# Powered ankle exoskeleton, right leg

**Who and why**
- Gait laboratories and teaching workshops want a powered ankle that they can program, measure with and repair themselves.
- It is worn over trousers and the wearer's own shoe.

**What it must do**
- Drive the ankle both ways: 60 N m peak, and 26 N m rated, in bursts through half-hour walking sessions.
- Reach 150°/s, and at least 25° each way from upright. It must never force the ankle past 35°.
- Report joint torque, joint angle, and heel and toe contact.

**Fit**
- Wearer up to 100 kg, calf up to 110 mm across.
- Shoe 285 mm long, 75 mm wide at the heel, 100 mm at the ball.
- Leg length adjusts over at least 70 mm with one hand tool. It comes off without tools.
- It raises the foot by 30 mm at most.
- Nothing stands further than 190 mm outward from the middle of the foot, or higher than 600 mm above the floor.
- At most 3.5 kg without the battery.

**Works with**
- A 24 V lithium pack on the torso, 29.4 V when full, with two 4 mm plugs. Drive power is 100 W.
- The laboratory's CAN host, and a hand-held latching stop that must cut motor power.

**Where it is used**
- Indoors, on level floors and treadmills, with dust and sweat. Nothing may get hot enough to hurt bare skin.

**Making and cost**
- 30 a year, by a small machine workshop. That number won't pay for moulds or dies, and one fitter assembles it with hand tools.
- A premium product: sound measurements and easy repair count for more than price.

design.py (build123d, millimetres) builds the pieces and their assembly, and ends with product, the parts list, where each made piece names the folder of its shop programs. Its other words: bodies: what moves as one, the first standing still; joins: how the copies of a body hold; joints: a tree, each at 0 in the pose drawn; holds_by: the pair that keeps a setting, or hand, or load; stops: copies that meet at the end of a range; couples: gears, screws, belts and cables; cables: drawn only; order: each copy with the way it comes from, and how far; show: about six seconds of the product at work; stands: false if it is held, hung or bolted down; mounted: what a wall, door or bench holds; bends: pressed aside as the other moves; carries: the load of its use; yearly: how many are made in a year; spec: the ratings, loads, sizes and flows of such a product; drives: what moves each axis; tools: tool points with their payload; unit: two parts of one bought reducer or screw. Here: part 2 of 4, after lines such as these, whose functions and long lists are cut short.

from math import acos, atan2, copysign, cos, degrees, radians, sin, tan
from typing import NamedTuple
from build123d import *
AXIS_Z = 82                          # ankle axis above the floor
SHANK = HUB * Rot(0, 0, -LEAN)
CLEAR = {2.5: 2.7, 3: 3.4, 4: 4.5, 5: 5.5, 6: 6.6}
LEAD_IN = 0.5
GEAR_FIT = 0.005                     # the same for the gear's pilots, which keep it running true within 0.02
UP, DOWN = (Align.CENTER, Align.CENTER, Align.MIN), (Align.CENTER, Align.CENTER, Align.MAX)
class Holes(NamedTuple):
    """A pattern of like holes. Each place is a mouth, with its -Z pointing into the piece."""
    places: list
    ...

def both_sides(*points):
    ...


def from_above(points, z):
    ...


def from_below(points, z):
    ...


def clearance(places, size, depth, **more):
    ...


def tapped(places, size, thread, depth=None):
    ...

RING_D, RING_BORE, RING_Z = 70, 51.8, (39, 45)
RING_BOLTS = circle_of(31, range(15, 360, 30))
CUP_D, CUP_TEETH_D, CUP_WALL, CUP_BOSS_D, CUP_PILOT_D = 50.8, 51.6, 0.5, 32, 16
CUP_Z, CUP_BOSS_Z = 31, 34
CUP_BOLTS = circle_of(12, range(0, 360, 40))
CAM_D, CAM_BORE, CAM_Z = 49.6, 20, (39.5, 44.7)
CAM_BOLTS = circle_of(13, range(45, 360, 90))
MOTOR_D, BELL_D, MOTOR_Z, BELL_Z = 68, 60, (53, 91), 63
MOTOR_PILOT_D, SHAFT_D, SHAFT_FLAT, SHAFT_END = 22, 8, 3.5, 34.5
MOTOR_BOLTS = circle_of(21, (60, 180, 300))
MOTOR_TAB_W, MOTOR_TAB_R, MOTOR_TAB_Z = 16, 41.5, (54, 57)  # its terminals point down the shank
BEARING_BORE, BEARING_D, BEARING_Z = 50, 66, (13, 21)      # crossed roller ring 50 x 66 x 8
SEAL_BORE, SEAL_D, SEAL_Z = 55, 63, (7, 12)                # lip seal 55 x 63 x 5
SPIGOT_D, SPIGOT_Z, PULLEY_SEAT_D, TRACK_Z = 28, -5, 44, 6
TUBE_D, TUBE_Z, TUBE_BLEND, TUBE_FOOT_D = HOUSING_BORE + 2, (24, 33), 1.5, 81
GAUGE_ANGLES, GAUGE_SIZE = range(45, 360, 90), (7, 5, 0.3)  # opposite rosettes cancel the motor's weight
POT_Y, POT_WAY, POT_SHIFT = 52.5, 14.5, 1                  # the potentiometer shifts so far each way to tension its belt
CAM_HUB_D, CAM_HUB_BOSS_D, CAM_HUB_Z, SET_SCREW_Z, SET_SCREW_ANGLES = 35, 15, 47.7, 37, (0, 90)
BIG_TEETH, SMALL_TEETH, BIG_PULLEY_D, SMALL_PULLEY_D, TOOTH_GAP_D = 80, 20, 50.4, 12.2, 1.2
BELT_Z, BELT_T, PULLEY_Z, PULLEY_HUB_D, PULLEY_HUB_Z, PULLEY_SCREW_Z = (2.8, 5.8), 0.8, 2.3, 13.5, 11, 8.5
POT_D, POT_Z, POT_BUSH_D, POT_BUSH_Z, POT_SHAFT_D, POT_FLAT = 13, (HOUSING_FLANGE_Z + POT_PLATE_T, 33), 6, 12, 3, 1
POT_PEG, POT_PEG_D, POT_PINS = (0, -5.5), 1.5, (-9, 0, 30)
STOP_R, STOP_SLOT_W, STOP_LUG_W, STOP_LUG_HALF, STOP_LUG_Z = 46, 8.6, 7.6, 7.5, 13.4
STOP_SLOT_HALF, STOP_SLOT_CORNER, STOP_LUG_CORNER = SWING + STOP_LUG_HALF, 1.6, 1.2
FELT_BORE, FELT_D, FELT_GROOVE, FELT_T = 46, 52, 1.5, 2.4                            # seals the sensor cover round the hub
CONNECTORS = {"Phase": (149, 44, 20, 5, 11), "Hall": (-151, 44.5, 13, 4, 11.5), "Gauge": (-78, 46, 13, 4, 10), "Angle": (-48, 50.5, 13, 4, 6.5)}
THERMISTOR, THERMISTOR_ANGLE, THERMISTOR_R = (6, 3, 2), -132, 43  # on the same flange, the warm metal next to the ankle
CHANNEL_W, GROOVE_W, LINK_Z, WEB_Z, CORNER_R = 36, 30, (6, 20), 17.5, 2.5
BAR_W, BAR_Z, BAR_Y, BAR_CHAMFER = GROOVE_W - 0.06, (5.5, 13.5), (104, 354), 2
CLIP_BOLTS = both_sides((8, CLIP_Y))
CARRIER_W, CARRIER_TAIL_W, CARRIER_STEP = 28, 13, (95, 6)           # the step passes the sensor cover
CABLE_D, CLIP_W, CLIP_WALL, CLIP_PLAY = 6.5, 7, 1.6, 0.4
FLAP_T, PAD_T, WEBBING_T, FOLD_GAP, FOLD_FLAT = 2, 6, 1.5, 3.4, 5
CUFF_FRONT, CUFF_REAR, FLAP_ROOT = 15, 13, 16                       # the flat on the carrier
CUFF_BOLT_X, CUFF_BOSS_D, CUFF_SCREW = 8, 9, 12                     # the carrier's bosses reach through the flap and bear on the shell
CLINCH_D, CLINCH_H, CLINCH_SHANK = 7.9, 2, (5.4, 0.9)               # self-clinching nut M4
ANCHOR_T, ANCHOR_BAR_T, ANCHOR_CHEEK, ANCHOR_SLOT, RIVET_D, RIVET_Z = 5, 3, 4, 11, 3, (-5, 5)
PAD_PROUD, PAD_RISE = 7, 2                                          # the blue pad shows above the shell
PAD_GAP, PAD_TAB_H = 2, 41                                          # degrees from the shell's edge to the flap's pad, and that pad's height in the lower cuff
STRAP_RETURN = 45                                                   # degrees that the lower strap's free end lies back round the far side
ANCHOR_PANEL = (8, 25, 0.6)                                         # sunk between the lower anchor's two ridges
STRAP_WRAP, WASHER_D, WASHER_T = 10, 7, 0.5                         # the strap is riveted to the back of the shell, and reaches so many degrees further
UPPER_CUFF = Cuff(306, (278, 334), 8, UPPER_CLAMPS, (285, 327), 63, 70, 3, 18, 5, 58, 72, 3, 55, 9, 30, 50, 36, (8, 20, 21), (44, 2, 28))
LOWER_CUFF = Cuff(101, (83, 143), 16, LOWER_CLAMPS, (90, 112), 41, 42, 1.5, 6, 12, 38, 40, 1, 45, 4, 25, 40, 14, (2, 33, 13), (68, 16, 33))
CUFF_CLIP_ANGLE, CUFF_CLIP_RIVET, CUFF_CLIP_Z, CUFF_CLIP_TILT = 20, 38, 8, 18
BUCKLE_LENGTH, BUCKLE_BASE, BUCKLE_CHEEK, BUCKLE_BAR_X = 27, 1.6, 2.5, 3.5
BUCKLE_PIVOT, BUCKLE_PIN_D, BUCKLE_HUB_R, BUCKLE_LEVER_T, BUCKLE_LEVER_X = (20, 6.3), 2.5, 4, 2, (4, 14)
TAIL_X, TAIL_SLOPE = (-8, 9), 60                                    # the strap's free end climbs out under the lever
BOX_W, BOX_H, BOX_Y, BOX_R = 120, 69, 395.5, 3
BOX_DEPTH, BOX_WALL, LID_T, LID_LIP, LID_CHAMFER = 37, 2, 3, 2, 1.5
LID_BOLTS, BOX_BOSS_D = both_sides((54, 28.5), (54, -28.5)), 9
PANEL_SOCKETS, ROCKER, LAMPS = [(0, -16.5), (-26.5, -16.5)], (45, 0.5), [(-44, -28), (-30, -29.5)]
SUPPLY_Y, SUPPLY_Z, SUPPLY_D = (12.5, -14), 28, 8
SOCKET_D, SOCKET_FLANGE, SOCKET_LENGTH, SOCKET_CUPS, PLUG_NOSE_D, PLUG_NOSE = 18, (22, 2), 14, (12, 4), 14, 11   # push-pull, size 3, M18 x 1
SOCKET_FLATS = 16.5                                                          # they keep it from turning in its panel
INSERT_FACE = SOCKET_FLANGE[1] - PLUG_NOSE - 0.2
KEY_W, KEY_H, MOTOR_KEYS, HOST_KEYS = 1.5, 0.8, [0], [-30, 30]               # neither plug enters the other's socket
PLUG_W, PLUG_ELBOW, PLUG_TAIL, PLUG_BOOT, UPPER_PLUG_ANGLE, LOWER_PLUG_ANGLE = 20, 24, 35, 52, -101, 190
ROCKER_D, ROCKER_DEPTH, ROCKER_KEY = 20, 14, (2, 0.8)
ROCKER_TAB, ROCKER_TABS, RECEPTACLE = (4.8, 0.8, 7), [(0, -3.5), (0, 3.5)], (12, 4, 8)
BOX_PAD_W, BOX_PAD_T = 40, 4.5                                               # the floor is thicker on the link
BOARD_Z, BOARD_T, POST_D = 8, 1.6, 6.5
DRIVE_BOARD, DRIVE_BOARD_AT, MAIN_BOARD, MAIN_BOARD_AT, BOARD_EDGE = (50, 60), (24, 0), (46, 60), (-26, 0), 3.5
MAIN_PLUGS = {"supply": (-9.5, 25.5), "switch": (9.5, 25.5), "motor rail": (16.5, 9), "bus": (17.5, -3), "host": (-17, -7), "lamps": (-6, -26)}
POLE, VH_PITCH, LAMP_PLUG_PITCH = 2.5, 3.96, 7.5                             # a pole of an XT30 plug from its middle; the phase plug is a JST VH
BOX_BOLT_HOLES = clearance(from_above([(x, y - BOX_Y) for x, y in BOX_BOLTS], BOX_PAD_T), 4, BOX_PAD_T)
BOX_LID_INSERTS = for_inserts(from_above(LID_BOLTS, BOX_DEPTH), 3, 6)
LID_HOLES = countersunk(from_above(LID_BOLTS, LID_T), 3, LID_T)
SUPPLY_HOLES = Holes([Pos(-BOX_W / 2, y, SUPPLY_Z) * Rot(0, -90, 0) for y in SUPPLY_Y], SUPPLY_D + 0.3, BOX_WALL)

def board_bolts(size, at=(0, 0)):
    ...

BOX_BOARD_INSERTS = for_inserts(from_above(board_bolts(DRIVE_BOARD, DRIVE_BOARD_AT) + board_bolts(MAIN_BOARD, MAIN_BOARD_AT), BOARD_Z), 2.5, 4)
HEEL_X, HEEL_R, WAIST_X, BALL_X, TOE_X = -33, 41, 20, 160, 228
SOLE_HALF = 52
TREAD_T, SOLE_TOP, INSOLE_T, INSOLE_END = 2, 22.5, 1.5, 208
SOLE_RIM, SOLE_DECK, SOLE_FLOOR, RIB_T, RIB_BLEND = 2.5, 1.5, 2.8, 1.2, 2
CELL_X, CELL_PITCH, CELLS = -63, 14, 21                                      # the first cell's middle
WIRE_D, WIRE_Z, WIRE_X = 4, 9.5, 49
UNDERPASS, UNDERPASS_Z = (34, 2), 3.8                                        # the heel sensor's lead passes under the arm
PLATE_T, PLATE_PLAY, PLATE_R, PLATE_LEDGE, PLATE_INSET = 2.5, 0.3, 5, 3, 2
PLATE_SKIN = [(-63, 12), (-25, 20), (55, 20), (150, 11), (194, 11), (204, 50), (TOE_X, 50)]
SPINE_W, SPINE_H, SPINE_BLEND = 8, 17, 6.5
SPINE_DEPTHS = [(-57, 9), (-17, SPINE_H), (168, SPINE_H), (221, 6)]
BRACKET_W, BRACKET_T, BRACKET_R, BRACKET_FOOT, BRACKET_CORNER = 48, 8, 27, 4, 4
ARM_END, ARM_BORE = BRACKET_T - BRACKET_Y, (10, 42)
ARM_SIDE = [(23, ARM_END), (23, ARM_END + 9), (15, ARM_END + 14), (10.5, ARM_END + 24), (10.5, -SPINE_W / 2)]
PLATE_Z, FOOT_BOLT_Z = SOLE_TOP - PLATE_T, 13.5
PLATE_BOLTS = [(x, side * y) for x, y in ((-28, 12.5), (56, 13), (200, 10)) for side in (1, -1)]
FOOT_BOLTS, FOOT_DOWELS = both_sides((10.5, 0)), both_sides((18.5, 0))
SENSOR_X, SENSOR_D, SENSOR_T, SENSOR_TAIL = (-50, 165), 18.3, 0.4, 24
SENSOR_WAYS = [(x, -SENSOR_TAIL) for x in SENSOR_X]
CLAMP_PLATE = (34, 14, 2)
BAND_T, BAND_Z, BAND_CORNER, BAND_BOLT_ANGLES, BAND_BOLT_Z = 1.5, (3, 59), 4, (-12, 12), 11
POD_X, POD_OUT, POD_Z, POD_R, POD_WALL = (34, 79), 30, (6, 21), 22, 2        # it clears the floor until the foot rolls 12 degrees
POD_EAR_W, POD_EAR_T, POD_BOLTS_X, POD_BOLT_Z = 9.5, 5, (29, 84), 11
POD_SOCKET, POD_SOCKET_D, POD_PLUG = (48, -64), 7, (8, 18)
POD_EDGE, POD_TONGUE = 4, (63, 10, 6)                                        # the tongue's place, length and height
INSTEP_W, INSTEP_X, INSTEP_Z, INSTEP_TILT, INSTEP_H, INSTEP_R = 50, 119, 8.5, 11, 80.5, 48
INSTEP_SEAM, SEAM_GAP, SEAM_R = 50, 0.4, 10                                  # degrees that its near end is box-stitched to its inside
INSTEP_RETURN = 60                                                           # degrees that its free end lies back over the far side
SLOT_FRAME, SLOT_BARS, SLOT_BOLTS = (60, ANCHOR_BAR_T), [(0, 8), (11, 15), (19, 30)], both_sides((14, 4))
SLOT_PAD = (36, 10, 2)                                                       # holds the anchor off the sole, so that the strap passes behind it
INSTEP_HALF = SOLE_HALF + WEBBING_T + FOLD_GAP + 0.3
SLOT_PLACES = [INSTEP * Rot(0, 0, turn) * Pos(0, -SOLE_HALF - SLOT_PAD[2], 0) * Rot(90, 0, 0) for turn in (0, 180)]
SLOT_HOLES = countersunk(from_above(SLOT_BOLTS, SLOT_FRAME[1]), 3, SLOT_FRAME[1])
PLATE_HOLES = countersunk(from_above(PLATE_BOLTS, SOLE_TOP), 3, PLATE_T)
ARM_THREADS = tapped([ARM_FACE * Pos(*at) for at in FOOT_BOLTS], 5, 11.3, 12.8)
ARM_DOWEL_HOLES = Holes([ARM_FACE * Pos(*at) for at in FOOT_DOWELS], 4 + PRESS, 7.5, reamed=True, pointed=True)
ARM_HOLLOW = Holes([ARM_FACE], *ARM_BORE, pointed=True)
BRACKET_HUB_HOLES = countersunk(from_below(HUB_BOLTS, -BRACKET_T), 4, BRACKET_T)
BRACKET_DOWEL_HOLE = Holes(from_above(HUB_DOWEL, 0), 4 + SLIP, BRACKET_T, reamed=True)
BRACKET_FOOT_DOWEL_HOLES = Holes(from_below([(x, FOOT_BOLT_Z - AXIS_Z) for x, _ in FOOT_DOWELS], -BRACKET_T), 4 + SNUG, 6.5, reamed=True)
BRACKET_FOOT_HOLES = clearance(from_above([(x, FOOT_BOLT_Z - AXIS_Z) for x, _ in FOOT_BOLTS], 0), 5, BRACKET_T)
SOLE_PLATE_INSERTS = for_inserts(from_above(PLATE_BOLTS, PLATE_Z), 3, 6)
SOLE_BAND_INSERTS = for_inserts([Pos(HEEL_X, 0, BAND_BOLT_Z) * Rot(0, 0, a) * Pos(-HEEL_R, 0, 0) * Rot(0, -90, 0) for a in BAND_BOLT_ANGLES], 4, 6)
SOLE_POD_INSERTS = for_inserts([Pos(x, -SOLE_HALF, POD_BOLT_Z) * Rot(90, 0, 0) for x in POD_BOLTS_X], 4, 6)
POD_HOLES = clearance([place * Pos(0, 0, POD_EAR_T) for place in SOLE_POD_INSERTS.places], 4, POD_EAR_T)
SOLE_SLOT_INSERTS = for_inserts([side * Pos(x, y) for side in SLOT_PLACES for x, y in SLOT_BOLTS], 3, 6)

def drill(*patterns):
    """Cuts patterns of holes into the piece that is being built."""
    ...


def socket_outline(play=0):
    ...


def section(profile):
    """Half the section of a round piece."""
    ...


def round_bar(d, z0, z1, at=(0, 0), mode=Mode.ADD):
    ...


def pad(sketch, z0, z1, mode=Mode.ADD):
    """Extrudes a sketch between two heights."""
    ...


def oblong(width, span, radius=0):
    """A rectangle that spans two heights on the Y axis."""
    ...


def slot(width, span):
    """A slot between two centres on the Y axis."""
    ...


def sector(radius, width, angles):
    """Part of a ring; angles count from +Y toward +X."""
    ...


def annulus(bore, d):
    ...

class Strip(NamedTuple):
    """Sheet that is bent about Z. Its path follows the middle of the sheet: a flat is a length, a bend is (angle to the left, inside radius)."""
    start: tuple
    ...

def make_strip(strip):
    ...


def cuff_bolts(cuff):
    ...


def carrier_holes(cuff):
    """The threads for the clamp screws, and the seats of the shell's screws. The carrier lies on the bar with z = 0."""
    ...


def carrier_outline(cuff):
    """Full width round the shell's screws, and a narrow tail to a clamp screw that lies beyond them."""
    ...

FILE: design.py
def make_carrier(cuff):
    with BuildPart() as carrier:
        pad(carrier_outline(cuff), -cuff.carrier_t, 0)
        for at in cuff_bolts(cuff):
            round_bar(CUFF_BOSS_D, -cuff.carrier_t - FLAP_T, -cuff.carrier_t, at)
        if cuff.carrier_y[0] < CARRIER_STEP[0]:
            pad(oblong(CARRIER_W, (cuff.carrier_y[0], CARRIER_STEP[0])), -CARRIER_STEP[1], 0, Mode.SUBTRACT)
        drill(*carrier_holes(cuff))
    return carrier.part


def make_lower_carrier():
    return make_carrier(LOWER_CUFF)


def make_upper_carrier():
    return make_carrier(UPPER_CUFF)


def make_cable_clip():
    bore = CABLE_D + CLIP_PLAY
    with BuildPart() as clip:
        with BuildSketch(Plane.XZ):
            with Locations((0, bore / 2)):
                Circle(bore / 2 + CLIP_WALL)
            Rectangle(bore + 2 * CLIP_WALL, bore / 2, align=(Align.CENTER, Align.MIN))
            Rectangle(2 * CLIP_BOLTS[0][0] + CLIP_W, CLIP_WALL + 0.4, align=(Align.CENTER, Align.MIN))
            with Locations((0, bore / 2)):
                Circle(bore / 2, mode=Mode.SUBTRACT)
            Rectangle(bore, bore, mode=Mode.SUBTRACT)
            Rectangle(2 * bore, bore, align=(Align.CENTER, Align.MAX), mode=Mode.SUBTRACT)
        extrude(amount=CLIP_W / 2, both=True)
        drill(clearance(from_above([(x, 0) for x, _ in CLIP_BOLTS], CLIP_WALL + 0.4), 3, CLIP_WALL + 0.4))
    return clip.part


# ================================================================ cuffs
def cuff_place(cuff):
    return SHANK * Pos(0, cuff.height, BAR_Z[0] - cuff.carrier_t - FLAP_T - cuff.shell_r) * Rot(-90, 0, 0)


def on_flap(cuff, angle):
    """A place on the flap's outside: X runs forward along it, Y up the shank, Z outward."""
    return Pos(CUFF_FRONT, cuff.flap_r - cuff.shell_r - FLAP_T) * Rot(0, 0, angle) * Pos(0, -cuff.flap_r) * Rot(90, 0, 0)


def on_shell(cuff, angle):
    """The same on the shell, behind the upright."""
    return Pos(-CUFF_REAR, 0) * Rot(0, 0, -angle) * Pos(0, -cuff.shell_r) * Rot(90, 0, 0)


def round_calf(cuff, inset):
    """The path of the shell, or of what lines it."""
    bend = (-90, cuff.shell_r - inset)
    return [CUFF_FRONT + CUFF_REAR, bend, cuff.back_flat, bend, CUFF_REAR + cuff.medial]


def shell_strip(cuff):
    strip = Strip((CUFF_FRONT, cuff.shell_t / 2 - cuff.shell_r), 180, cuff.shell_t, cuff.shell_h, round_calf(cuff, cuff.shell_t), corner=CORNER_R)
    holes = [(CUFF_FRONT - x, y - cuff.height, CLINCH_SHANK[0]) for x, y in cuff_bolts(cuff)]
    holes += [(strip.station(2, 0.5), z, RIVET_D + 0.2) for z in RIVET_Z]
    if cuff is LOWER_CUFF:
        holes.append((strip.station(1, CUFF_CLIP_RIVET / 90), CUFF_CLIP_Z, RIVET_D + 0.2))
    return strip._replace(holes=holes)


def pad_strip(cuff):
    inset = cuff.shell_t + PAD_T
    return Strip((CUFF_FRONT, inset - cuff.shell_r - PAD_T / 2), 180, PAD_T, cuff.shell_h + PAD_PROUD, round_calf(cuff, inset), corner=CORNER_R)


def flap_strip(cuff):
    strip = Strip((-FLAP_ROOT, -cuff.shell_r - FLAP_T / 2), 0, FLAP_T, cuff.flap_h,
                  [FLAP_ROOT + CUFF_FRONT, (cuff.flap_angle, cuff.flap_r - FLAP_T)], corner=cuff.flap_corner)
    holes = [(FLAP_ROOT + x, y - cuff.height + cuff.flap_drop, CUFF_BOSS_D + 0.3) for x, y in cuff_bolts(cuff)]
    holes += [(strip.station(1, cuff.tongue[2] / cuff.flap_angle), z + cuff.flap_drop, RIVET_D + 0.2) for z in RIVET_Z]
    return strip._replace(holes=holes)


def flap_pad_strip(cuff):
    start = (on_flap(cuff, PAD_GAP) * Pos(0, 0, -FLAP_T - PAD_T / 2)).position
    return Strip((start.X, start.Y), PAD_GAP, PAD_T, cuff.flap_h + 1, [(cuff.flap_angle - PAD_GAP, cuff.flap_r - FLAP_T - PAD_T)], corner=CORNER_R)


def far_radius(cuff):
    """The strap's bend from the shin to the far side of the shell."""
    return 2 * cuff.shell_r + cuff.back_flat + FLAP_T - cuff.flap_r - cuff.front_flat


def shin_pad_strip(cuff):
    height, _, angle = cuff.shin
    start = (on_flap(cuff, 90 - angle) * Pos(0, 0, -PAD_T / 2)).position
    return Strip((start.X, start.Y), 90 - angle, PAD_T, height, [(angle, cuff.flap_r - PAD_T), cuff.front_flat, (angle, far_radius(cuff) - PAD_T)], corner=CORNER_R)


def lower_shin_pad_strip():
    """A tongue: its tab lines the flap and is bonded there, and the strap slides over the rest."""
    cuff = LOWER_CUFF
    tab, shin = flap_pad_strip(cuff), shin_pad_strip(cuff)
    (angle, _), (_, radius), slope = shin.path[0], tab.path[0], radians(cuff.flap_angle)
    root = [*tab.path, FLAP_T / cos(slope)]
    path = [*root, (90 - cuff.flap_angle, radius), cuff.front_flat - FLAP_T * tan(slope), shin.path[-1]]
    return tab._replace(width=shin.width, path=path, tab=([*root, (90 - cuff.flap_angle - angle, radius)], shin.width - PAD_TAB_H))


def on_shin(cuff, along, lift):
    """Where a strap starts on the flat over the shin."""
    start = (on_flap(cuff, 90) * Pos(along, 0, lift + WEBBING_T / 2)).position
    return start.X, start.Y


def round_anchor(cuff):
    """A strap's path from the shin round the anchor's bar and back."""
    turn = 90 - cuff.fold_angle
    return [(-turn, cuff.flap_r + WEBBING_T + FOLD_GAP), FOLD_FLAT, (-180, FOLD_GAP / 2), FOLD_FLAT, (turn, cuff.flap_r)]


def riveted_strap(cuff, start, heading, path):
    """From its free end over the shin, and round the far side to its rivets in the back of the shell."""
    far_flat = CUFF_FRONT + cuff.flap_r - far_radius(cuff) + CUFF_REAR
    path = [*path, (90, far_radius(cuff)), far_flat, (90, cuff.shell_r), cuff.back_flat, (STRAP_WRAP, cuff.shell_r)]
    strip = Strip(start, heading, WEBBING_T, cuff.strap_w, path)
    return strip._replace(holes=[(strip.station(len(path) - 2, 0.5), z, RIVET_D + 0.2) for z in RIVET_Z])


def laid_back(lift, thickness):
    """A layer that lies so far off the lower cuff, from the strap's free end to the near edge of the shin."""
    cuff, radius = LOWER_CUFF, far_radius(LOWER_CUFF)
    start = (on_flap(cuff, 90) * Pos(cuff.front_flat, 0, -radius) * Rot(0, STRAP_RETURN, 0) * Pos(0, 0, radius + lift + thickness / 2)).position
    return Strip((start.X, start.Y), 270 + STRAP_RETURN, thickness, cuff.strap_w, [(-STRAP_RETURN, radius + lift), cuff.front_flat])


def lower_strap_strip():
    """Its free end is drawn through the anchor and laid back on itself. Its whole outer face is loop pile, so the hook tape grips at any length."""
    cuff, tail = LOWER_CUFF, laid_back(WEBBING_T + FOLD_GAP, WEBBING_T)
    return riveted_strap(cuff, tail.start, tail.heading, [*tail.path, *round_anchor(cuff), cuff.front_flat])


def upper_strap_strip():
    """Its free end is drawn under the buckle's cam."""
    cuff, lift, slope = UPPER_CUFF, 2 * WEBBING_T + FOLD_GAP, radians(TAIL_SLOPE)
    climb = (lift - 3 * WEBBING_T * (1 - cos(slope))) / sin(slope)
    rest = cuff.front_flat - TAIL_X[1] - 3 * WEBBING_T * sin(slope) - climb * cos(slope)
    return riveted_strap(cuff, on_shin(cuff, TAIL_X[0], lift), 90, [TAIL_X[1] - TAIL_X[0], (TAIL_SLOPE, WEBBING_T), climb, (-TAIL_SLOPE, WEBBING_T), rest])


def buckle_strap_strip():
    """A loop round the anchor's bar and the buckle's."""
    cuff = UPPER_CUFF
    return Strip(on_shin(cuff, WEBBING_T, WEBBING_T + FOLD_GAP), 270, WEBBING_T, cuff.strap_w,
                 [WEBBING_T, *round_anchor(cuff), BUCKLE_BAR_X, (-180, FOLD_GAP / 2), WEBBING_T])


def make_lower_hook_tape():
    """It is sewn to the strap's free end only, and pressed into the pile below."""
    cuff, tape = LOWER_CUFF, laid_back(WEBBING_T, FOLD_GAP)
    return make_strip(tape._replace(path=[*tape.path, (cuff.fold_angle + 5 - 90, cuff.flap_r + WEBBING_T)]))


def anchor_rivets(cuff):
    return Holes([on_flap(cuff, cuff.tongue[2]) * Pos(0, z, ANCHOR_T) for z in RIVET_Z], RIVET_D + 0.2, ANCHOR_T + 1, counterbore=(6, 1.2))


def make_strap_anchor(cuff):
    tip, tip_w, _ = cuff.tongue
    width, middle = cuff.strap_w + 2 + 2 * ANCHOR_CHEEK, (tip + cuff.fold_angle) / 2
    centre = (CUFF_FRONT, cuff.flap_r - cuff.shell_r - FLAP_T)
    tip_x = cuff.flap_r * sin(radians(tip - middle))
    neck_x = cuff.flap_r * sin(radians(cuff.fold_angle - middle)) - ANCHOR_SLOT
    with BuildPart() as anchor:
        with BuildSketch(Plane(on_flap(cuff, middle))) as tongue:
            waist = [((tip_x + neck_x) / 2 + 2, tip_w / 2 + 1)] if width - tip_w > 10 else []
            side = [(tip_x, tip_w / 2), *waist, (neck_x, width / 2 - 1)]
            Polygon(*side, *[(x, -y) for x, y in side[::-1]], align=None)
            fillet(tongue.vertices().group_by(Axis.X)[0], tip_w / 2 - 1 if waist else CORNER_R)
        extrude(amount=2 * ANCHOR_T, both=True)
        with BuildSketch(Plane(on_flap(cuff, cuff.fold_angle))):
            with Locations((-ANCHOR_SLOT / 2, 0)):
                RectangleRounded(ANCHOR_SLOT + 2 * ANCHOR_CHEEK - 1, width, CORNER_R)
        extrude(amount=2 * ANCHOR_T, both=True)
        round_bar(2 * (cuff.flap_r + ANCHOR_T), -width, width, centre, Mode.INTERSECT)
        round_bar(2 * cuff.flap_r, -width, width, centre, Mode.SUBTRACT)
        with Locations(on_flap(cuff, cuff.fold_angle)):
            Box(2 * ANCHOR_SLOT, cuff.strap_w + 2, 4 * ANCHOR_T, mode=Mode.SUBTRACT)
        with BuildSketch(Plane(on_flap(cuff, cuff.fold_angle) * Rot(90, 0, 0))):
            with Locations((-FOLD_FLAT / 2, WEBBING_T + FOLD_GAP / 2)):
                SlotCenterToCenter(FOLD_FLAT, ANCHOR_BAR_T)
        extrude(amount=width / 2 - 1, both=True)
        drill(anchor_rivets(cuff))
    return anchor.part


def make_upper_shell():
    return make_strip(shell_strip(UPPER_CUFF))


def make_lower_shell():
    return make_strip(shell_strip(LOWER_CUFF))


def make_upper_flap():
    return make_strip(flap_strip(UPPER_CUFF))


def make_lower_flap():
    return make_strip(flap_strip(LOWER_CUFF))


def make_upper_calf_pad():
    return make_strip(pad_strip(UPPER_CUFF))


def make_lower_calf_pad():
    return make_strip(pad_strip(LOWER_CUFF))


def make_upper_flap_pad():
    return make_strip(flap_pad_strip(UPPER_CUFF))


def make_upper_shin_pad():
    return make_strip(shin_pad_strip(UPPER_CUFF))


def make_lower_shin_pad():
    return make_strip(lower_shin_pad_strip())


def make_upper_strap():
    return make_strip(upper_strap_strip())


def make_buckle_strap():
    return make_strip(buckle_strap_strip())


def make_lower_strap():
    return make_strip(lower_strap_strip())


def make_upper_anchor():
    return make_strap_anchor(UPPER_CUFF)


def make_lower_anchor():
    width, height, depth = ANCHOR_PANEL
    with BuildPart() as anchor:
        add(make_strap_anchor(LOWER_CUFF))
        with BuildSketch(Plane(on_flap(LOWER_CUFF, LOWER_CUFF.tongue[2])).offset(ANCHOR_T - depth)):
            RectangleRounded(width, height, 1)
        extrude(amount=ANCHOR_T, mode=Mode.SUBTRACT)
    return anchor.part


def cuff_clip_eye():
    bore = CABLE_D + CLIP_PLAY
    return on_shell(LOWER_CUFF, CUFF_CLIP_ANGLE) * Pos(0, CUFF_CLIP_Z, CLIP_WALL + bore / 2 + 0.4) * Rot(0, 0, -CUFF_CLIP_TILT) * Rot(90, 0, 0)


def cuff_clip_rivet():
    return Holes([on_shell(LOWER_CUFF, CUFF_CLIP_RIVET) * Pos(0, CUFF_CLIP_Z, FLAP_T)], RIVET_D + 0.2, FLAP_T + 1)


def make_cuff_clip():
    cuff, bore = LOWER_CUFF, CABLE_D + CLIP_PLAY
    with BuildPart() as clip:
        with BuildSketch(Plane(on_shell(cuff, (CUFF_CLIP_ANGLE + CUFF_CLIP_RIVET) / 2) * Pos(0, CUFF_CLIP_Z))):
            RectangleRounded(22, CLIP_W + 3, CORNER_R)
        extrude(amount=CLIP_W, both=True)
        round_bar(2 * (cuff.shell_r + FLAP_T), -cuff.shell_h, cuff.shell_h, (-CUFF_REAR, 0), Mode.INTERSECT)
        with Locations(cuff_clip_eye()):
            Cylinder(bore / 2 + CLIP_WALL, CLIP_W)
            Cylinder(bore / 2, 3 * CLIP_W, mode=Mode.SUBTRACT)
            Box(CABLE_D - 1, bore, 3 * CLIP_W, align=(Align.CENTER, Align.MIN, Align.CENTER), mode=Mode.SUBTRACT)
        round_bar(2 * cuff.shell_r, -cuff.shell_h, cuff.shell_h, (-CUFF_REAR, 0), Mode.SUBTRACT)
        drill(cuff_clip_rivet())
    return clip.part


# ================================================================ electronics box
def box_outline(inset=0):
    return oblong(BOX_W - 2 * inset, (inset - BOX_H / 2, BOX_H / 2 - inset), max(BOX_R - inset, 1))


def make_box():
    with BuildPart() as box:
        pad(box_outline(), 0, BOX_DEPTH)
        chamfer(box.edges().group_by(Axis.Z)[0], 1)
        pad(box_outline(BOX_WALL), BOX_WALL, BOX_DEPTH, Mode.SUBTRACT)
        pad(oblong(BOX_PAD_W, (BOX_WALL - BOX_H / 2, BOX_H / 2 - BOX_WALL)), BOX_WALL, BOX_PAD_T)
        for at in LID_BOLTS:
            round_bar(BOX_BOSS_D, BOX_WALL, BOX_DEPTH, at)
        with Locations(*BOX_BOARD_INSERTS.places):
            Cylinder(POST_D / 2, BOARD_Z - BOX_WALL, align=DOWN)
        drill(BOX_BOLT_HOLES, BOX_LID_INSERTS, BOX_BOARD_INSERTS, SUPPLY_HOLES)
    return box.part


def make_box_lid():
    with BuildPart() as lid:
        pad(box_outline(), 0, LID_T)
        chamfer(lid.edges().group_by(Axis.Z)[-1], LID_CHAMFER)
        with Locations((0, BOX_H / 2 - BOX_WALL - 1, 0)):  # lips that locate it in the box
            Box(BOX_W - 30, 1.4, LID_LIP, align=DOWN)
        with Locations((30, -BOX_H / 2 + BOX_WALL + 1, 0)):
            Box(30, 1.4, LID_LIP, align=DOWN)
        with Locations(*both_sides((BOX_W / 2 - BOX_WALL - 1, 17))):
            Box(1.4, 10, LID_LIP, align=DOWN)
        for at, turn in zip(PANEL_SOCKETS, (UPPER_PLUG_ANGLE, 0)):
            pad(Pos(*at) * Rot(0, 0, turn) * socket_outline(0.3), 0, LID_T, Mode.SUBTRACT)
        pad(Pos(*ROCKER) * rocker_key(0.4), 0, LID_T, Mode.SUBTRACT)
        drill(LID_HOLES, Holes(from_above([ROCKER], LID_T), ROCKER_D + 0.4, LID_T), Holes(from_above(LAMPS, LID_T), 3.3, LID_T))
    return lid.part


def make_board(size, *more):
    with BuildPart() as board:
        with BuildSketch():
            Rectangle(*size)
        extrude(amount=BOARD_T)
        drill(clearance(from_above(board_bolts(size), BOARD_T), 2.5, BOARD_T), *more)
    return board.part


def make_main_board():
    x, y = MAIN_PLUGS["switch"]
    return make_board(MAIN_BOARD, Holes(from_above([(x - POLE, y), (x + POLE, y)], BOARD_T), 2.7, BOARD_T))  # for the rocker's leads


def make_drive_board():
    return make_board(DRIVE_BOARD)


# ================================================================ foot section
def sole_outline(inset=0):
    heel, half = HEEL_R - inset, SOLE_HALF - inset
    with BuildSketch() as outline:
        with BuildLine():
            CenterArc((HEEL_X, 0), heel, 90, 180)
            for side in (1, -1):
                Spline((HEEL_X, side * heel), (WAIST_X, side * half), tangents=((1, 0), (1, 0)))
                Line((WAIST_X, side * half), (BALL_X, side * half))
            EllipticalCenterArc((BALL_X, 0), TOE_X - BALL_X - inset, half, start_angle=-90, arc_size=180)
        make_face()
    return outline.sketch


def skin_outline(more=0):
    with BuildSketch() as outline:
        Polygon(*[(x, -y) for x, y in PLATE_SKIN], *PLATE_SKIN[::-1], align=None)
        if more:
            offset(amount=more, kind=Kind.INTERSECTION)
        add(sole_outline(PLATE_INSET - more), mode=Mode.INTERSECT)
        fillet(outline.vertices().filter_by(lambda v: v.X < TOE_X - 4 * SOLE_RIM), PLATE_R)
    return outline.sketch


def spine_outline(more=0):
    """The spine and the arm, seen from below."""
    (heel, _), (toe, _), half = SPINE_DEPTHS[0], SPINE_DEPTHS[-1], SPINE_W / 2
    with BuildSketch() as outline:
        Polygon(*ARM_SIDE, (toe, -half), (toe, half), (heel, half), (heel, -half), *[(-x, y) for x, y in ARM_SIDE[::-1]], align=None)
        fillet(outline.vertices().filter_by(lambda v: v.Y > ARM_END and abs(v.X) < ARM_SIDE[1][0] - 1), SPINE_BLEND)
        if more:
            offset(amount=more, kind=Kind.INTERSECTION)
    return outline.sketch


def plate_outline(more=0):
    with BuildSketch() as outline:
        add(skin_outline(more))
        add(spine_outline(more))
        fillet(outline.vertices().filter_by(lambda v: abs(v.Y + PLATE_SKIN[1][1] + more) < 1e-4 and abs(v.X) < ARM_SIDE[2][0]), SPINE_BLEND - more)
    return outline.sketch


def spine_body(more=0):
    """The spine and the arm under the skin; the spine runs out toward heel and toe."""
    (heel, _), (toe, _), under = SPINE_DEPTHS[0], SPINE_DEPTHS[-1], SOLE_TOP - SPINE_H - more
    with BuildPart() as spine:
        pad(spine_outline(more), under, PLATE_Z)
        with BuildSketch(Plane.XZ):
            Polygon((heel - more, under), (SPINE_DEPTHS[1][0], under), (heel - more, SOLE_TOP - SPINE_DEPTHS[0][1] - more), align=None)
            Polygon((SPINE_DEPTHS[2][0], under), (toe + more, under), (toe + more, SOLE_TOP - SPINE_DEPTHS[3][1] - more), align=None)
        extrude(amount=SPINE_W, both=True, mode=Mode.SUBTRACT)
    return spine.part

def make_sole():
    """A closed floor and cross ribs that blend into it; every cell opens upward under the foot plate."""
    floor, deck = TREAD_T + SOLE_FLOOR, SOLE_TOP - SOLE_DECK
    inserts = (SOLE_BAND_INSERTS, SOLE_POD_INSERTS, SOLE_SLOT_INSERTS)
    with BuildPart() as sole:
        pad(sole_outline(), TREAD_T, SOLE_TOP)
        with Locations(*SLOT_PLACES):
            Box(*SLOT_PAD, align=(Align.CENTER, Align.MIN, Align.MAX))
        with BuildPart(mode=Mode.SUBTRACT):  # the cells
            with BuildSketch(Plane.XZ) as cells:
                with Locations(*[(CELL_X + k * CELL_PITCH, floor) for k in range(CELLS)]):
                    Rectangle(CELL_PITCH - RIB_T, deck - floor, align=(Align.CENTER, Align.MIN))
                fillet(cells.vertices().group_by(Axis.Y)[0], RIB_BLEND)
            extrude(amount=SOLE_HALF, both=True)
            with BuildSketch():
                add(sole_outline(SOLE_RIM))
                add(oblong(2 * (ARM_SIDE[1][0] + PLATE_INSET), (ARM_END, ARM_SIDE[2][1] + PLATE_INSET)), mode=Mode.SUBTRACT)
                with Locations(*PLATE_BOLTS):
                    Circle(SOLE_PLATE_INSERTS.d, mode=Mode.SUBTRACT)
            extrude(amount=SOLE_TOP, mode=Mode.INTERSECT)
            pad(skin_outline(PLATE_INSET - 0.2) - skin_outline(-PLATE_LEDGE), PLATE_Z - RIB_T, SOLE_TOP, Mode.SUBTRACT)  # the ledge under the plate's edge
            for holes in inserts:
                drill(Holes(holes.places, holes.d + 4, holes.depth + 1.5))
        pad(plate_outline(PLATE_PLAY), PLATE_Z, SOLE_TOP, Mode.SUBTRACT)
        add(spine_body(PLATE_PLAY), mode=Mode.SUBTRACT)
        with Locations((0, -SENSOR_TAIL, UNDERPASS_Z)):
            Box(*UNDERPASS, WIRE_Z - UNDERPASS_Z, align=UP, mode=Mode.SUBTRACT)
        with Locations((POD_TONGUE[0], -SOLE_HALF, sum(POD_Z) / 2)):
            Box(POD_TONGUE[1] + 0.5, 2 * SOLE_RIM, POD_TONGUE[2] + 0.5, mode=Mode.SUBTRACT)
        drill(*inserts, SOLE_PLATE_INSERTS, Holes(from_above(SENSOR_WAYS, SOLE_TOP), WIRE_D, PLATE_T + RIB_T),  # and the ways of the sensors' leads
              Holes([Pos(*SENSOR_WAYS[1], WIRE_Z) * Rot(0, 90, 0)], WIRE_D, SENSOR_X[1] - SENSOR_X[0]),
              Holes([Pos(WIRE_X, -SOLE_HALF, WIRE_Z) * Rot(90, 0, 0)], WIRE_D, SOLE_RIM + 1))
    return sole.part


def insole_outline():
    with BuildSketch() as outline:
        add(sole_outline(0.5))
        with Locations((INSOLE_END, 0)):
            Rectangle(TOE_X, TOE_X, align=(Align.MIN, Align.CENTER), mode=Mode.SUBTRACT)
        fillet(outline.vertices().group_by(Axis.X)[-1], PLATE_R)
    return outline.sketch


def make_tread():
    with BuildPart() as tread:
        pad(sole_outline(), 0, TREAD_T)
    return tread.part


def make_insole():
    with BuildPart() as insole:
        pad(insole_outline(), 0, INSOLE_T)
    return insole.part


def make_foot_plate():
    with BuildPart() as plate:
        add(spine_body())
        pad(plate_outline(), PLATE_Z, SOLE_TOP)
        drill(PLATE_HOLES, ARM_THREADS, ARM_DOWEL_HOLES, ARM_HOLLOW)
    return plate.part


def bracket_outline():
    with BuildSketch() as outline:
        Circle(BRACKET_R)
        add(oblong(BRACKET_W, (BRACKET_FOOT - AXIS_Z, 0)))
        fillet(outline.vertices().group_by(Axis.Y)[0], BRACKET_CORNER)
        fillet(outline.vertices().filter_by_position(Axis.Y, -BRACKET_R, -1), BRACKET_R)
    return outline.sketch


def stop_lug():
    with BuildSketch() as lug:
        add(sector(STOP_R, STOP_LUG_W, (180 - STOP_LUG_HALF, 180 + STOP_LUG_HALF)))
        fillet(lug.vertices(), STOP_LUG_CORNER)
    return lug.sketch


def make_foot_bracket():
    with BuildPart() as bracket:
        pad(bracket_outline(), -BRACKET_T, 0)
        drill(Holes([Location(), *from_below([(0, 0)], -BRACKET_T)], SPIGOT_D, BRACKET_T, sink=SPIGOT_D + 2 * LEAD_IN))
        pad(stop_lug(), 0, STOP_LUG_Z)
        pad(annulus(FELT_BORE, FELT_D), -FELT_GROOVE, 0, Mode.SUBTRACT)
        drill(BRACKET_HUB_HOLES, BRACKET_DOWEL_HOLE, BRACKET_FOOT_HOLES, BRACKET_FOOT_DOWEL_HOLES)
    return bracket.part


def clamp_plate_outline():
    with BuildSketch() as outline:
        RectangleRounded(*CLAMP_PLATE[:2], 1.5)
        for x, _ in FOOT_BOLTS:
            add(Pos(x, 0) * slot(CLEAR[5], (0, CLAMP_PLATE[1])), mode=Mode.SUBTRACT)
    return outline.sketch


def make_clamp_plate():
    with BuildPart() as plate:
        pad(clamp_plate_outline(), 0, CLAMP_PLATE[2])
    return plate.part


def band_strip():
    strip = Strip((0, -HEEL_R - BAND_T / 2), 180, BAND_T, BAND_Z[1] - BAND_Z[0], [(-180, HEEL_R)], corner=BAND_CORNER)
    return strip._replace(holes=[(strip.station(0, (90 - a) / 180), BAND_BOLT_Z - sum(BAND_Z) / 2, CLEAR[4]) for a in BAND_BOLT_ANGLES])


def lining_strip():
    return Strip((0, INSOLE_T / 2 - HEEL_R), 180, INSOLE_T, BAND_Z[1] - SOLE_TOP - INSOLE_T, [(-180, HEEL_R - INSOLE_T)], corner=BAND_CORNER)


def instep_strip():
    """X runs across the foot and Y up. The near end is sewn round its anchor; the far end is drawn through the other and laid back."""
    fold, lift = SLOT_BARS[-1][0] + ANCHOR_BAR_T / 2, WEBBING_T + FOLD_GAP
    leg = INSTEP_H - INSTEP_R - fold
    seam_r = INSTEP_R - WEBBING_T - SEAM_GAP
    meet = degrees(acos((INSTEP_R - lift - SEAM_R) / (seam_r - SEAM_R)))
    end = (Pos(INSTEP_R - INSTEP_HALF, INSTEP_H - INSTEP_R) * Rot(0, 0, -meet - INSTEP_SEAM) * Pos(-seam_r - WEBBING_T / 2, 0)).position
    return Strip((end.X, end.Y), 270 - meet - INSTEP_SEAM, WEBBING_T, INSTEP_W,
                 [(INSTEP_SEAM, seam_r), (meet, SEAM_R), (seam_r - SEAM_R) * sin(radians(meet)) + leg, (-180, FOLD_GAP / 2),
                  leg, (-90, INSTEP_R), 2 * (INSTEP_HALF - INSTEP_R) - lift, (-90, INSTEP_R), leg, (180, FOLD_GAP / 2), leg, (INSTEP_RETURN, INSTEP_R + lift)])


def make_instep_closure():
    """Hook and loop, pressed together between the strap's two layers."""
    return make_strip(Strip((INSTEP_HALF - FOLD_GAP / 2, INSTEP_H - INSTEP_R), 90, FOLD_GAP, INSTEP_W, [(INSTEP_RETURN, INSTEP_R + WEBBING_T)]))


def make_heel_band():
    return make_strip(band_strip())


def make_heel_lining():
    return make_strip(lining_strip())


def make_instep_strap():
    return make_strip(instep_strip())


def instep_anchor_outline():
    """A ladder of three bars: X along the sole, Y up. Its lower corners are cut back by its tilt, so that it stays 5 above the floor."""
    half, foot = SLOT_FRAME[0] / 2, SLOT_PAD[0] / 2
    side = [(foot, 0), (half, (half - foot) * tan(radians(INSTEP_TILT))), (half, SLOT_BARS[-1][1])]
    with BuildSketch() as outline:
        Polygon(*side, *[(-x, y) for x, y in side[::-1]], align=None)
        fillet(outline.vertices(), CORNER_R)
        for below, above in zip(SLOT_BARS, SLOT_BARS[1:]):
            add(oblong(INSTEP_W + 2, (below[1], above[0]), 1), mode=Mode.SUBTRACT)
    return outline.sketch


def make_instep_anchor():
    with BuildPart() as anchor:
        pad(instep_anchor_outline(), 0, SLOT_FRAME[1])
        drill(SLOT_HOLES)
    return anchor.part


def pod_outline(inset=0):
    with BuildSketch() as outline:
        with Locations((sum(POD_X) / 2, -SOLE_HALF)):
            Rectangle(POD_X[1] - POD_X[0] - 2 * inset, POD_OUT - inset, align=(Align.CENTER, Align.MAX))
        fillet(outline.vertices().group_by(Axis.Y)[0], POD_R - inset)
    return outline.sketch


def make_sensor_pod():
    with BuildPart() as pod:
        pad(pod_outline(), *POD_Z)
        fillet(pod.edges().filter_by(Plane.XY).filter_by(lambda e: e.center().Y < -SOLE_HALF - 1), POD_EDGE)
        with BuildSketch(Plane.XZ.offset(SOLE_HALF)):  # a flange with an ear at each end
            with Locations((sum(POD_X) / 2, sum(POD_Z) / 2)):
                RectangleRounded(POD_X[1] - POD_X[0] + 2 * POD_EAR_W, POD_Z[1] - POD_Z[0], CORNER_R)
        extrude(amount=POD_EAR_T)
        pad(pod_outline(POD_WALL), POD_Z[0] + POD_WALL, POD_Z[1] - POD_WALL, Mode.SUBTRACT)
        with Locations((POD_TONGUE[0], -SOLE_HALF, sum(POD_Z) / 2)):  # a web, and on it the tongue that enters the sole's rim
            Box(POD_TONGUE[1], POD_WALL, POD_Z[1] - POD_Z[0], align=(Align.CENTER, Align.MAX, Align.CENTER))
            Box(POD_TONGUE[1], SOLE_RIM, POD_TONGUE[2], align=(Align.CENTER, Align.MIN, Align.CENTER))
        drill(POD_HOLES, Holes(from_above([POD_SOCKET], POD_Z[1]), POD_SOCKET_D + 0.3, POD_WALL))
    return pod.part


# ================================================================ bought parts, to their catalogue sizes
def make_round(profile):
    with BuildPart() as piece:
        revolve(section(profile), Axis.Z)
    return piece.part


def make_tube(bore, d, z0, z1, edge=0.2):
    return make_round([(bore / 2, z0), (d / 2, z0, edge), (d / 2, z1, edge), (bore / 2, z1)])


def make_screw(standard, d, length):
    """ISO 4762 cap, DIN 7984 low cap, ISO 7380 button, ISO 10642 countersunk and ISO 4026 set screws."""
    tip = [(0, -length), (d / 2, -length, 0.12 * d)]
    with BuildPart() as screw:
        if standard in (4762, 7984):
            top, key = (d, {3: 2.5, 4: 3}[d]) if standard == 4762 else (0.7 * d, 3)
            head = {3: 5.5, 4: 7, 5: 8.5}[d]
            revolve(section([*tip, (d / 2, 0), (head / 2, 0), (head / 2, top, d / 10), (0, top)]), Axis.Z)
        elif standard == 7380:
            top, key = 0.55 * d, {2.5: 1.5, 3: 2, 4: 2.5, 5: 3}[d]
            with BuildSketch(Plane.XZ):
                with BuildLine():
                    Polyline((0.4 * d, top), (0, top), (0, -length), (0.38 * d, -length), (d / 2, 0.12 * d - length), (d / 2, 0), (0.95 * d, 0), (0.95 * d, 0.08 * d))
                    RadiusArc((0.4 * d, top), (0.95 * d, 0.08 * d), d)
                make_face()
            revolve(axis=Axis.Z)
        elif standard == 10642:
            top, key = 0, {3: 2, 4: 2.5, 5: 3}[d]
            revolve(section([*tip, (d / 2, -0.62 * d), (1.12 * d, 0), (0, 0)]), Axis.Z)
        else:
            top, key = 0, d / 2
            revolve(section([*tip, (d / 2, 0), (0, 0)]), Axis.Z)
        with BuildSketch(Plane.XY.offset(top)):
            RegularPolygon(key / 2, 6, major_radius=False)
        extrude(amount=-0.42 * d, mode=Mode.SUBTRACT)
    return screw.part


def make_insert(d, length):
    return make_tube(d, d + 1, -length, 0, 0.1)


def make_dowel(d, length):
    return make_round([(0, 0), (d / 2, 0, d / 10), (d / 2, length, d / 10), (0, length)])


def make_rivet(grip):
    with BuildPart() as rivet:
        with BuildSketch(Plane.XZ):
            with BuildLine():
                Polyline((2.6, 0), (RIVET_D / 2, 0), (RIVET_D / 2, -grip), (2.6, -grip))
                TangentArc((0, -grip - 1.8), (2.6, -grip), tangent=(1, 0))
                Line((0, -grip - 1.8), (0, 1.8))
                TangentArc((0, 1.8), (2.6, 0), tangent=(1, 0))
            make_face()
        revolve(axis=Axis.Z)
    return rivet.part


def make_o_ring(bore, cord):
    with BuildPart() as ring:
        Torus((bore + cord) / 2, cord / 2)
    return ring.part


def make_lip_seal():
    (z0, z1), inner, outer = SEAL_Z, SEAL_BORE / 2, SEAL_D / 2
    return make_round([(outer, z0), (outer, z1, 0.3), (outer - 1.2, z1), (outer - 1.2, z0 + 1.2), (inner + 1.6, z0 + 1.2), (inner + 1.4, z1 - 1),
                       (inner, z1 - 1), (inner, z1 - 2), (inner + 0.7, z0)])


def make_bearing_outer_ring():
    return make_tube(59, BEARING_D, *BEARING_Z, 0.5)


def make_bearing_inner_ring():
    return make_round([(BEARING_BORE / 2, BEARING_Z[0], 0.5), (28.5, BEARING_Z[0]), (28.5, BEARING_Z[0] + 1), (29.45, BEARING_Z[0] + 1), (29.45, BEARING_Z[1] - 1),
                       (28.5, BEARING_Z[1] - 1), (28.5, BEARING_Z[1]), (BEARING_BORE / 2, BEARING_Z[1], 0.5)])


def make_circular_spline():
    with BuildPart() as ring:
        add(make_tube(RING_BORE, RING_D, *RING_Z, 0.3))
        drill(clearance(from_above(RING_BOLTS, RING_Z[1]), 3, RING_Z[1] - RING_Z[0]))
    return ring.part


def make_flexspline():
    inside, floor = CUP_D / 2 - CUP_WALL, CUP_BOSS_Z - CUP_WALL
    with BuildPart() as cup:
        revolve(section([(CUP_PILOT_D / 2, CUP_Z, 0.3), (CUP_BOSS_D / 2, CUP_Z), (CUP_BOSS_D / 2, floor - CUP_WALL), (CUP_D / 2, floor - CUP_WALL, 1),
                         (CUP_D / 2, RING_Z[0]), (CUP_TEETH_D / 2, RING_Z[0]), (CUP_TEETH_D / 2, RING_Z[1]), (inside, RING_Z[1]), (inside, floor, 0.7),
                         (CUP_BOSS_D / 2, floor), (CUP_BOSS_D / 2, CUP_BOSS_Z), (CUP_PILOT_D / 2, CUP_BOSS_Z)]), Axis.Z)
        drill(clearance(from_above(CUP_BOLTS, CUP_BOSS_Z), 4, CUP_BOSS_Z - CUP_Z))
    return cup.part


def make_wave_generator():
    z0, z1 = CAM_Z
    with BuildPart() as cam:
        revolve(section([(CAM_BORE / 2, z0), (19.5, z0), (19.5, z0 + 1), (23.5, z0 + 1), (23.5, z0), (CAM_D / 2, z0, 0.3), (CAM_D / 2, z1, 0.3), (23.5, z1),
                         (23.5, z1 - 1), (19.5, z1 - 1), (19.5, z1), (CAM_BORE / 2, z1, 0.3)]), Axis.Z)
        drill(tapped(from_above(CAM_BOLTS, z1), 3, z1 - z0))
    return cam.part


def make_motor_stator():
    z0, z1 = MOTOR_Z
    with BuildPart() as stator:
        revolve(section([(5.1, z0 - 3), (MOTOR_PILOT_D / 2, z0 - 3, LEAD_IN), (MOTOR_PILOT_D / 2, z0), (MOTOR_D / 2, z0, LEAD_IN), (MOTOR_D / 2, BELL_Z - 1, LEAD_IN),
                         (12, BELL_Z - 1), (12, BELL_Z + 2), (25.5, BELL_Z + 2, 2), (25.5, z1 - 5, 2), (5.1, z1 - 5)]), Axis.Z)
        pad(oblong(MOTOR_TAB_W, (-MOTOR_TAB_R, -BELL_D / 2)), *MOTOR_TAB_Z)  # terminals of the phases, the Hall sensors and the thermistor
        drill(tapped(from_below(MOTOR_BOLTS, z0), 4, 7.5))
    return stator.part


def make_motor_rotor():
    z1, r = MOTOR_Z[1], BELL_D / 2
    with BuildPart() as rotor:
        revolve(section([(0, SHAFT_END), ((SHAFT_D - GEAR_FIT) / 2, SHAFT_END, LEAD_IN), ((SHAFT_D - GEAR_FIT) / 2, CAM_HUB_Z), (5.05, CAM_HUB_Z), (5.05, z1 - 4.9), (8, z1 - 4.9), (8, z1 - 3),
                         (r - 4, z1 - 3), (r - 4, BELL_Z), (r, BELL_Z), (r, z1, 2), (0, z1)]), Axis.Z)
        for angle in SET_SCREW_ANGLES:
            with Locations(Rot(0, 0, angle) * Pos(SHAFT_FLAT, 0, SHAFT_END)):
                Box(1, SHAFT_D, CAM_Z[0] - SHAFT_END, align=(Align.MIN, Align.CENTER, Align.MIN), mode=Mode.SUBTRACT)
    return rotor.part


def toothed(d, teeth):
    with BuildSketch() as wheel:
        Circle(d / 2)
        with PolarLocations(d / 2 - 0.15, teeth):
            Circle(TOOTH_GAP_D / 2, mode=Mode.SUBTRACT)
    return wheel.sketch


def make_joint_pulley():
    with BuildPart() as pulley:
        pad(toothed(BIG_PULLEY_D, BIG_TEETH), PULLEY_Z, TRACK_Z)
        round_bar(PULLEY_SEAT_D + 0.06, PULLEY_Z, TRACK_Z, mode=Mode.SUBTRACT)
    return pulley.part


def pulley_screw_hole():
    return tapped([Pos(0, PULLEY_HUB_D / 2, PULLEY_SCREW_Z) * Rot(-90, 0, 0)], 3, PULLEY_HUB_D / 2)


def make_sensor_pulley():
    with BuildPart() as pulley:
        pad(toothed(SMALL_PULLEY_D, SMALL_TEETH), PULLEY_Z, TRACK_Z)
        round_bar(PULLEY_HUB_D, PULLEY_Z, BELT_Z[0] - 0.1)
        round_bar(PULLEY_HUB_D, TRACK_Z, PULLEY_HUB_Z)
        round_bar(POT_SHAFT_D, PULLEY_Z, PULLEY_HUB_Z, mode=Mode.SUBTRACT)
        drill(pulley_screw_hole())
    return pulley.part


def belt_outline(more):
    big, small = BIG_PULLEY_D / 2 + more, SMALL_PULLEY_D / 2 + more
    lean = degrees(atan2(big - small, (POT_Y ** 2 - (big - small) ** 2) ** 0.5))
    with BuildSketch() as outline:
        with BuildLine():
            low, high = CenterArc((0, 0), big, 180 - lean, 180 + 2 * lean), CenterArc((0, POT_Y), small, lean, 180 - 2 * lean)
            Line(low @ 1, high @ 0)
            Line(high @ 1, low @ 0)
        make_face()
    return outline.sketch


def make_sensor_belt():
    with BuildPart() as belt:
        pad(belt_outline(BELT_T), *BELT_Z)
        pad(belt_outline(0), *BELT_Z, Mode.SUBTRACT)
    return belt.part


def make_potentiometer():
    with BuildPart() as pot:
        round_bar(POT_D, *POT_Z)
        round_bar(POT_BUSH_D, POT_BUSH_Z, POT_Z[0])
        round_bar(POT_PEG_D, POT_Z[0] - POT_PEG_D, POT_Z[0], POT_PEG)
        with Locations(POT_PINS):
            Box(4, 5, 2.5, align=(Align.MIN, Align.CENTER, Align.CENTER))
        round_bar(POT_SHAFT_D + 0.06, POT_BUSH_Z, POT_Z[1] - 3, mode=Mode.SUBTRACT)
    return pot.part


def make_potentiometer_shaft():
    with BuildPart() as shaft:
        revolve(section([(0, PULLEY_Z), (POT_SHAFT_D / 2, PULLEY_Z, 0.3), (POT_SHAFT_D / 2, POT_Z[1] - 3.05), (0, POT_Z[1] - 3.05)]), Axis.Z)
        pad(oblong(POT_SHAFT_D, (POT_FLAT, POT_SHAFT_D)), TRACK_Z, PULLEY_HUB_Z, Mode.SUBTRACT)
    return shaft.part


def make_nut(d, across, height):
    with BuildPart() as nut:
        with BuildSketch():
            RegularPolygon(across / 2, 6, major_radius=False)
            Circle(d / 2, mode=Mode.SUBTRACT)
        extrude(amount=height)
    return nut.part


def make_strain_gauge():
    """Two grids at 45 degrees each way, under their coat."""
    width, height, thickness = GAUGE_SIZE
    half = degrees(width / TUBE_D)
    with BuildPart() as gauge:
        pad(sector((TUBE_D + thickness) / 2, thickness, (-half, half)), -height / 2, height / 2)
    return gauge.part


def make_connector(name):
    """A socket, and the plug in it with its key. It lies on its edge, and its leads leave along X."""
    _, _, length, thickness, height = CONNECTORS[name]
    with BuildPart() as connector:
        Box(length / 2, thickness, height, align=(Align.MIN, Align.CENTER, Align.MIN))
        with Locations((0, 0, height / 2)):
            Box(length / 2, thickness - 1, height - 1, align=(Align.MAX, Align.CENTER, Align.CENTER))
            Box(length / 4, thickness / 2, 1.5, align=(Align.MAX, Align.MIN, Align.MIN))
    return connector.part


def make_thermistor():
    with BuildPart() as thermistor:
        Box(*THERMISTOR, align=UP)
        fillet(thermistor.edges().filter_by(Axis.Z), LEAD_IN)
    return thermistor.part


def make_felt_ring():
    return make_tube(FELT_BORE, FELT_D, -FELT_GROOVE, FELT_T - FELT_GROOVE)


def make_force_sensor():
    with BuildPart() as sensor:
        with BuildSketch():
            Circle(SENSOR_D / 2)
            Rectangle(SENSOR_TAIL + 3, 7, align=(Align.MIN, Align.CENTER))
        extrude(amount=SENSOR_T)
    return sensor.part


def socket_keys(angles, play=0):
    with BuildSketch() as keys:
        for angle in angles:
            add(Rot(0, 0, angle) * oblong(KEY_W + play, (PLUG_NOSE_D / 2 - KEY_H - play, PLUG_NOSE_D / 2 + KEY_H)))
    return keys.sketch


def make_socket(keys):
    """The panel's face is z = 0; the plug's latch catches in the groove."""
    (flange, proud), nose = SOCKET_FLANGE, PLUG_NOSE_D / 2 + 0.05
    with BuildPart() as socket:
        revolve(section([(nose, -SOCKET_LENGTH), (SOCKET_D / 2, -SOCKET_LENGTH, LEAD_IN), (SOCKET_D / 2, 0), (flange / 2, 0), (flange / 2, proud, 0.8),
                         (nose, proud, LEAD_IN), (nose, -2), (nose + 0.5, -2), (nose + 0.5, -4), (nose, -4)]), Axis.Z)
        with Locations(*both_sides((SOCKET_FLATS / 2 + 1, 0))):
            Box(2, SOCKET_D, SOCKET_LENGTH, align=DOWN, mode=Mode.SUBTRACT)
        pad(socket_keys(keys), -SOCKET_LENGTH, proud - LEAD_IN)
    return socket.part


def make_socket_insert(keys, contacts):
    """The insulator with its contacts, and their solder cups behind."""
    with BuildPart() as insert:
        round_bar(PLUG_NOSE_D + 0.1, -SOCKET_LENGTH, INSERT_FACE)
        pad(socket_keys(keys), -SOCKET_LENGTH, INSERT_FACE, Mode.SUBTRACT)
        round_bar(SOCKET_CUPS[0], -SOCKET_LENGTH - SOCKET_CUPS[1], -SOCKET_LENGTH)
        drill(Holes(from_above(contacts, INSERT_FACE), 1.2, 3))
    return insert.part


def make_elbow_plug():
    """It seats on the socket's flange at z = 0; its tail points along X."""
    nose = PLUG_NOSE_D / 2
    with BuildPart() as plug:
        with BuildSketch(Plane.XY.offset(PLUG_ELBOW)):
            Circle(PLUG_W / 2)
            Rectangle(PLUG_W / 2 + 2, PLUG_W, align=(Align.MIN, Align.CENTER))
        extrude(amount=PLUG_W / 2, both=True)
        chamfer(plug.edges().filter_by(Plane.XY), 2)
        revolve(section([(0, -PLUG_NOSE), (nose, -PLUG_NOSE, LEAD_IN), (nose, -5.8), (nose + 0.4, -4.8), (nose + 0.4, -4.1), (nose, -4.1), (nose, 0), (9, 0, LEAD_IN),
                         (9, 11, LEAD_IN), (7.5, 11), (7.5, PLUG_ELBOW), (0, PLUG_ELBOW)]), Axis.Z)
        pad(socket_keys(MOTOR_KEYS, 0.1), -PLUG_NOSE, 0, Mode.SUBTRACT)
        with Locations(Pos(0, 0, PLUG_ELBOW) * Rot(0, 90, 0)):
            add(make_round([(0, 0), (7.5, 0), (7.5, 12), (9.5, 12, LEAD_IN), (9.5, PLUG_TAIL - 7), (8.5, PLUG_TAIL - 7), (8.5, PLUG_TAIL, 1), (0, PLUG_TAIL)]))
    return plug.part


def make_plug_boot():
    return make_round([(CABLE_D / 2, PLUG_TAIL), (6.5, PLUG_TAIL), (6.5, PLUG_TAIL + 4), (4.4, PLUG_BOOT), (CABLE_D / 2, PLUG_BOOT)])


def make_foot_socket():
    r = POD_SOCKET_D / 2
    return make_round([(0, -8), (r, -8, 0.3), (r, 0), (4.5, 0), (4.5, 1, 0.3), (2.3, 1), (2.3, -1), (2.7, -1), (2.7, -2.5), (2.3, -2.5), (2.3, -5.2), (0, -5.2)])


def make_foot_plug():
    r, length = POD_PLUG[0] / 2, POD_PLUG[1]
    return make_round([(0, -6), (2.25, -6, 0.3), (2.25, -3.4), (2.6, -2.7), (2.6, -2.1), (2.25, -2.1), (2.25, 0), (r, 0, 0.3), (r, length - 7), (2.5, length - 1), (0, length - 1)])


def make_gland():
    with BuildPart() as gland:
        revolve(section([(2.9, -8), (6, -8), (6, 5.5), (8.35, 5.5), (8.35, 16), (7.9, 18), (6, 22), (2.9, 22)]), Axis.Z)
        add(make_nut(12, 15, 3.5))
    return gland.part


def rocker_key(play=0):
    return oblong(ROCKER_KEY[0] + play, (0, (ROCKER_D + play) / 2 + ROCKER_KEY[1]))


def make_rocker_switch():
    r = ROCKER_D / 2
    with BuildPart() as switch:
        revolve(section([(0, -ROCKER_DEPTH), (r, -ROCKER_DEPTH, 1), (r, -LID_T - 3), (r + 0.6, -LID_T - 0.5), (r + 0.6, -LID_T), (r, -LID_T), (r, 0), (r + 1.5, 0),
                         (r + 1.5, 2, 0.8), (r - 1.5, 2), (r - 1.5, 1), (0, 1)]), Axis.Z)
        pad(rocker_key(), -LID_T, 0)
        with Locations(Pos(0, 0, 1.5) * Rot(10, 0, 0)):
            Cylinder(r - 2.2, 4)
        with Locations(*from_above(ROCKER_TABS, -ROCKER_DEPTH)):
            Box(*ROCKER_TAB, align=DOWN)
    return switch.part


def make_receptacle():
    """Its lead leaves sideways, toward -X."""
    with BuildPart() as receptacle:
        with Locations((ROCKER_TAB[0] / 2 + 1.5, 0)):
            Box(*RECEPTACLE, align=(Align.MAX, Align.CENTER, Align.MAX))
        Box(*ROCKER_TAB, align=DOWN, mode=Mode.SUBTRACT)
    return receptacle.part


def make_supply_socket():
    """For a 4 mm plug."""
    return make_round([(0, -15), (1.5, -15), (1.5, -11), (SUPPLY_D / 2, -11, 0.3), (SUPPLY_D / 2, 0), (6, 0), (6, 7, 1), (2, 7, 0.4), (2, -9), (0, -9)])


def make_lamp():
    with BuildPart() as lamp:
        round_bar(3.8, 0, 1)
        round_bar(3, 1, 3.7)
        with Locations((0, 0, 3.7)):
            Sphere(1.5)
        Box(3, 0.5, 4, align=DOWN)
    return lamp.part


def make_strap_buckle():
    """The body of the cam buckle. The lever rests on its cheeks when shut, and meets its bridge when open."""
    gap, (pivot_x, pivot_z) = UPPER_CUFF.strap_w + 1, BUCKLE_PIVOT
    top, rest = pivot_z + BUCKLE_HUB_R, pivot_z + BUCKLE_HUB_R - BUCKLE_LEVER_T
    step, bridge = BUCKLE_LEVER_X[1] + 2, pivot_x + BUCKLE_HUB_R
    with BuildPart() as body:
        with BuildSketch(Plane.XZ) as cheek:
            Polygon((0, -BUCKLE_BASE), (BUCKLE_LENGTH, -BUCKLE_BASE), (BUCKLE_LENGTH, top), (step, top), (step, rest), (0, rest), align=None)
            fillet(cheek.vertices().filter_by(lambda v: abs(v.X - step) > 1), BUCKLE_BASE)
            with Locations(BUCKLE_PIVOT):
                Circle(BUCKLE_PIN_D / 2 + 0.05, mode=Mode.SUBTRACT)
        extrude(amount=gap / 2 + BUCKLE_CHEEK, both=True)
        with BuildSketch(Plane.XZ):  # between the cheeks stay the base, the bridge and the bar for the sewn loop
            Polygon((0, -BUCKLE_BASE), (TAIL_X[1], -BUCKLE_BASE), (TAIL_X[1], 0), (BUCKLE_LENGTH, 0), (BUCKLE_LENGTH, rest), (bridge, rest), (bridge, top), (0, top), align=None)
            with Locations((BUCKLE_BAR_X, WEBBING_T + FOLD_GAP / 2)):
                Circle(FOLD_GAP / 2, mode=Mode.SUBTRACT)
        extrude(amount=gap / 2, both=True, mode=Mode.SUBTRACT)
    return body.part
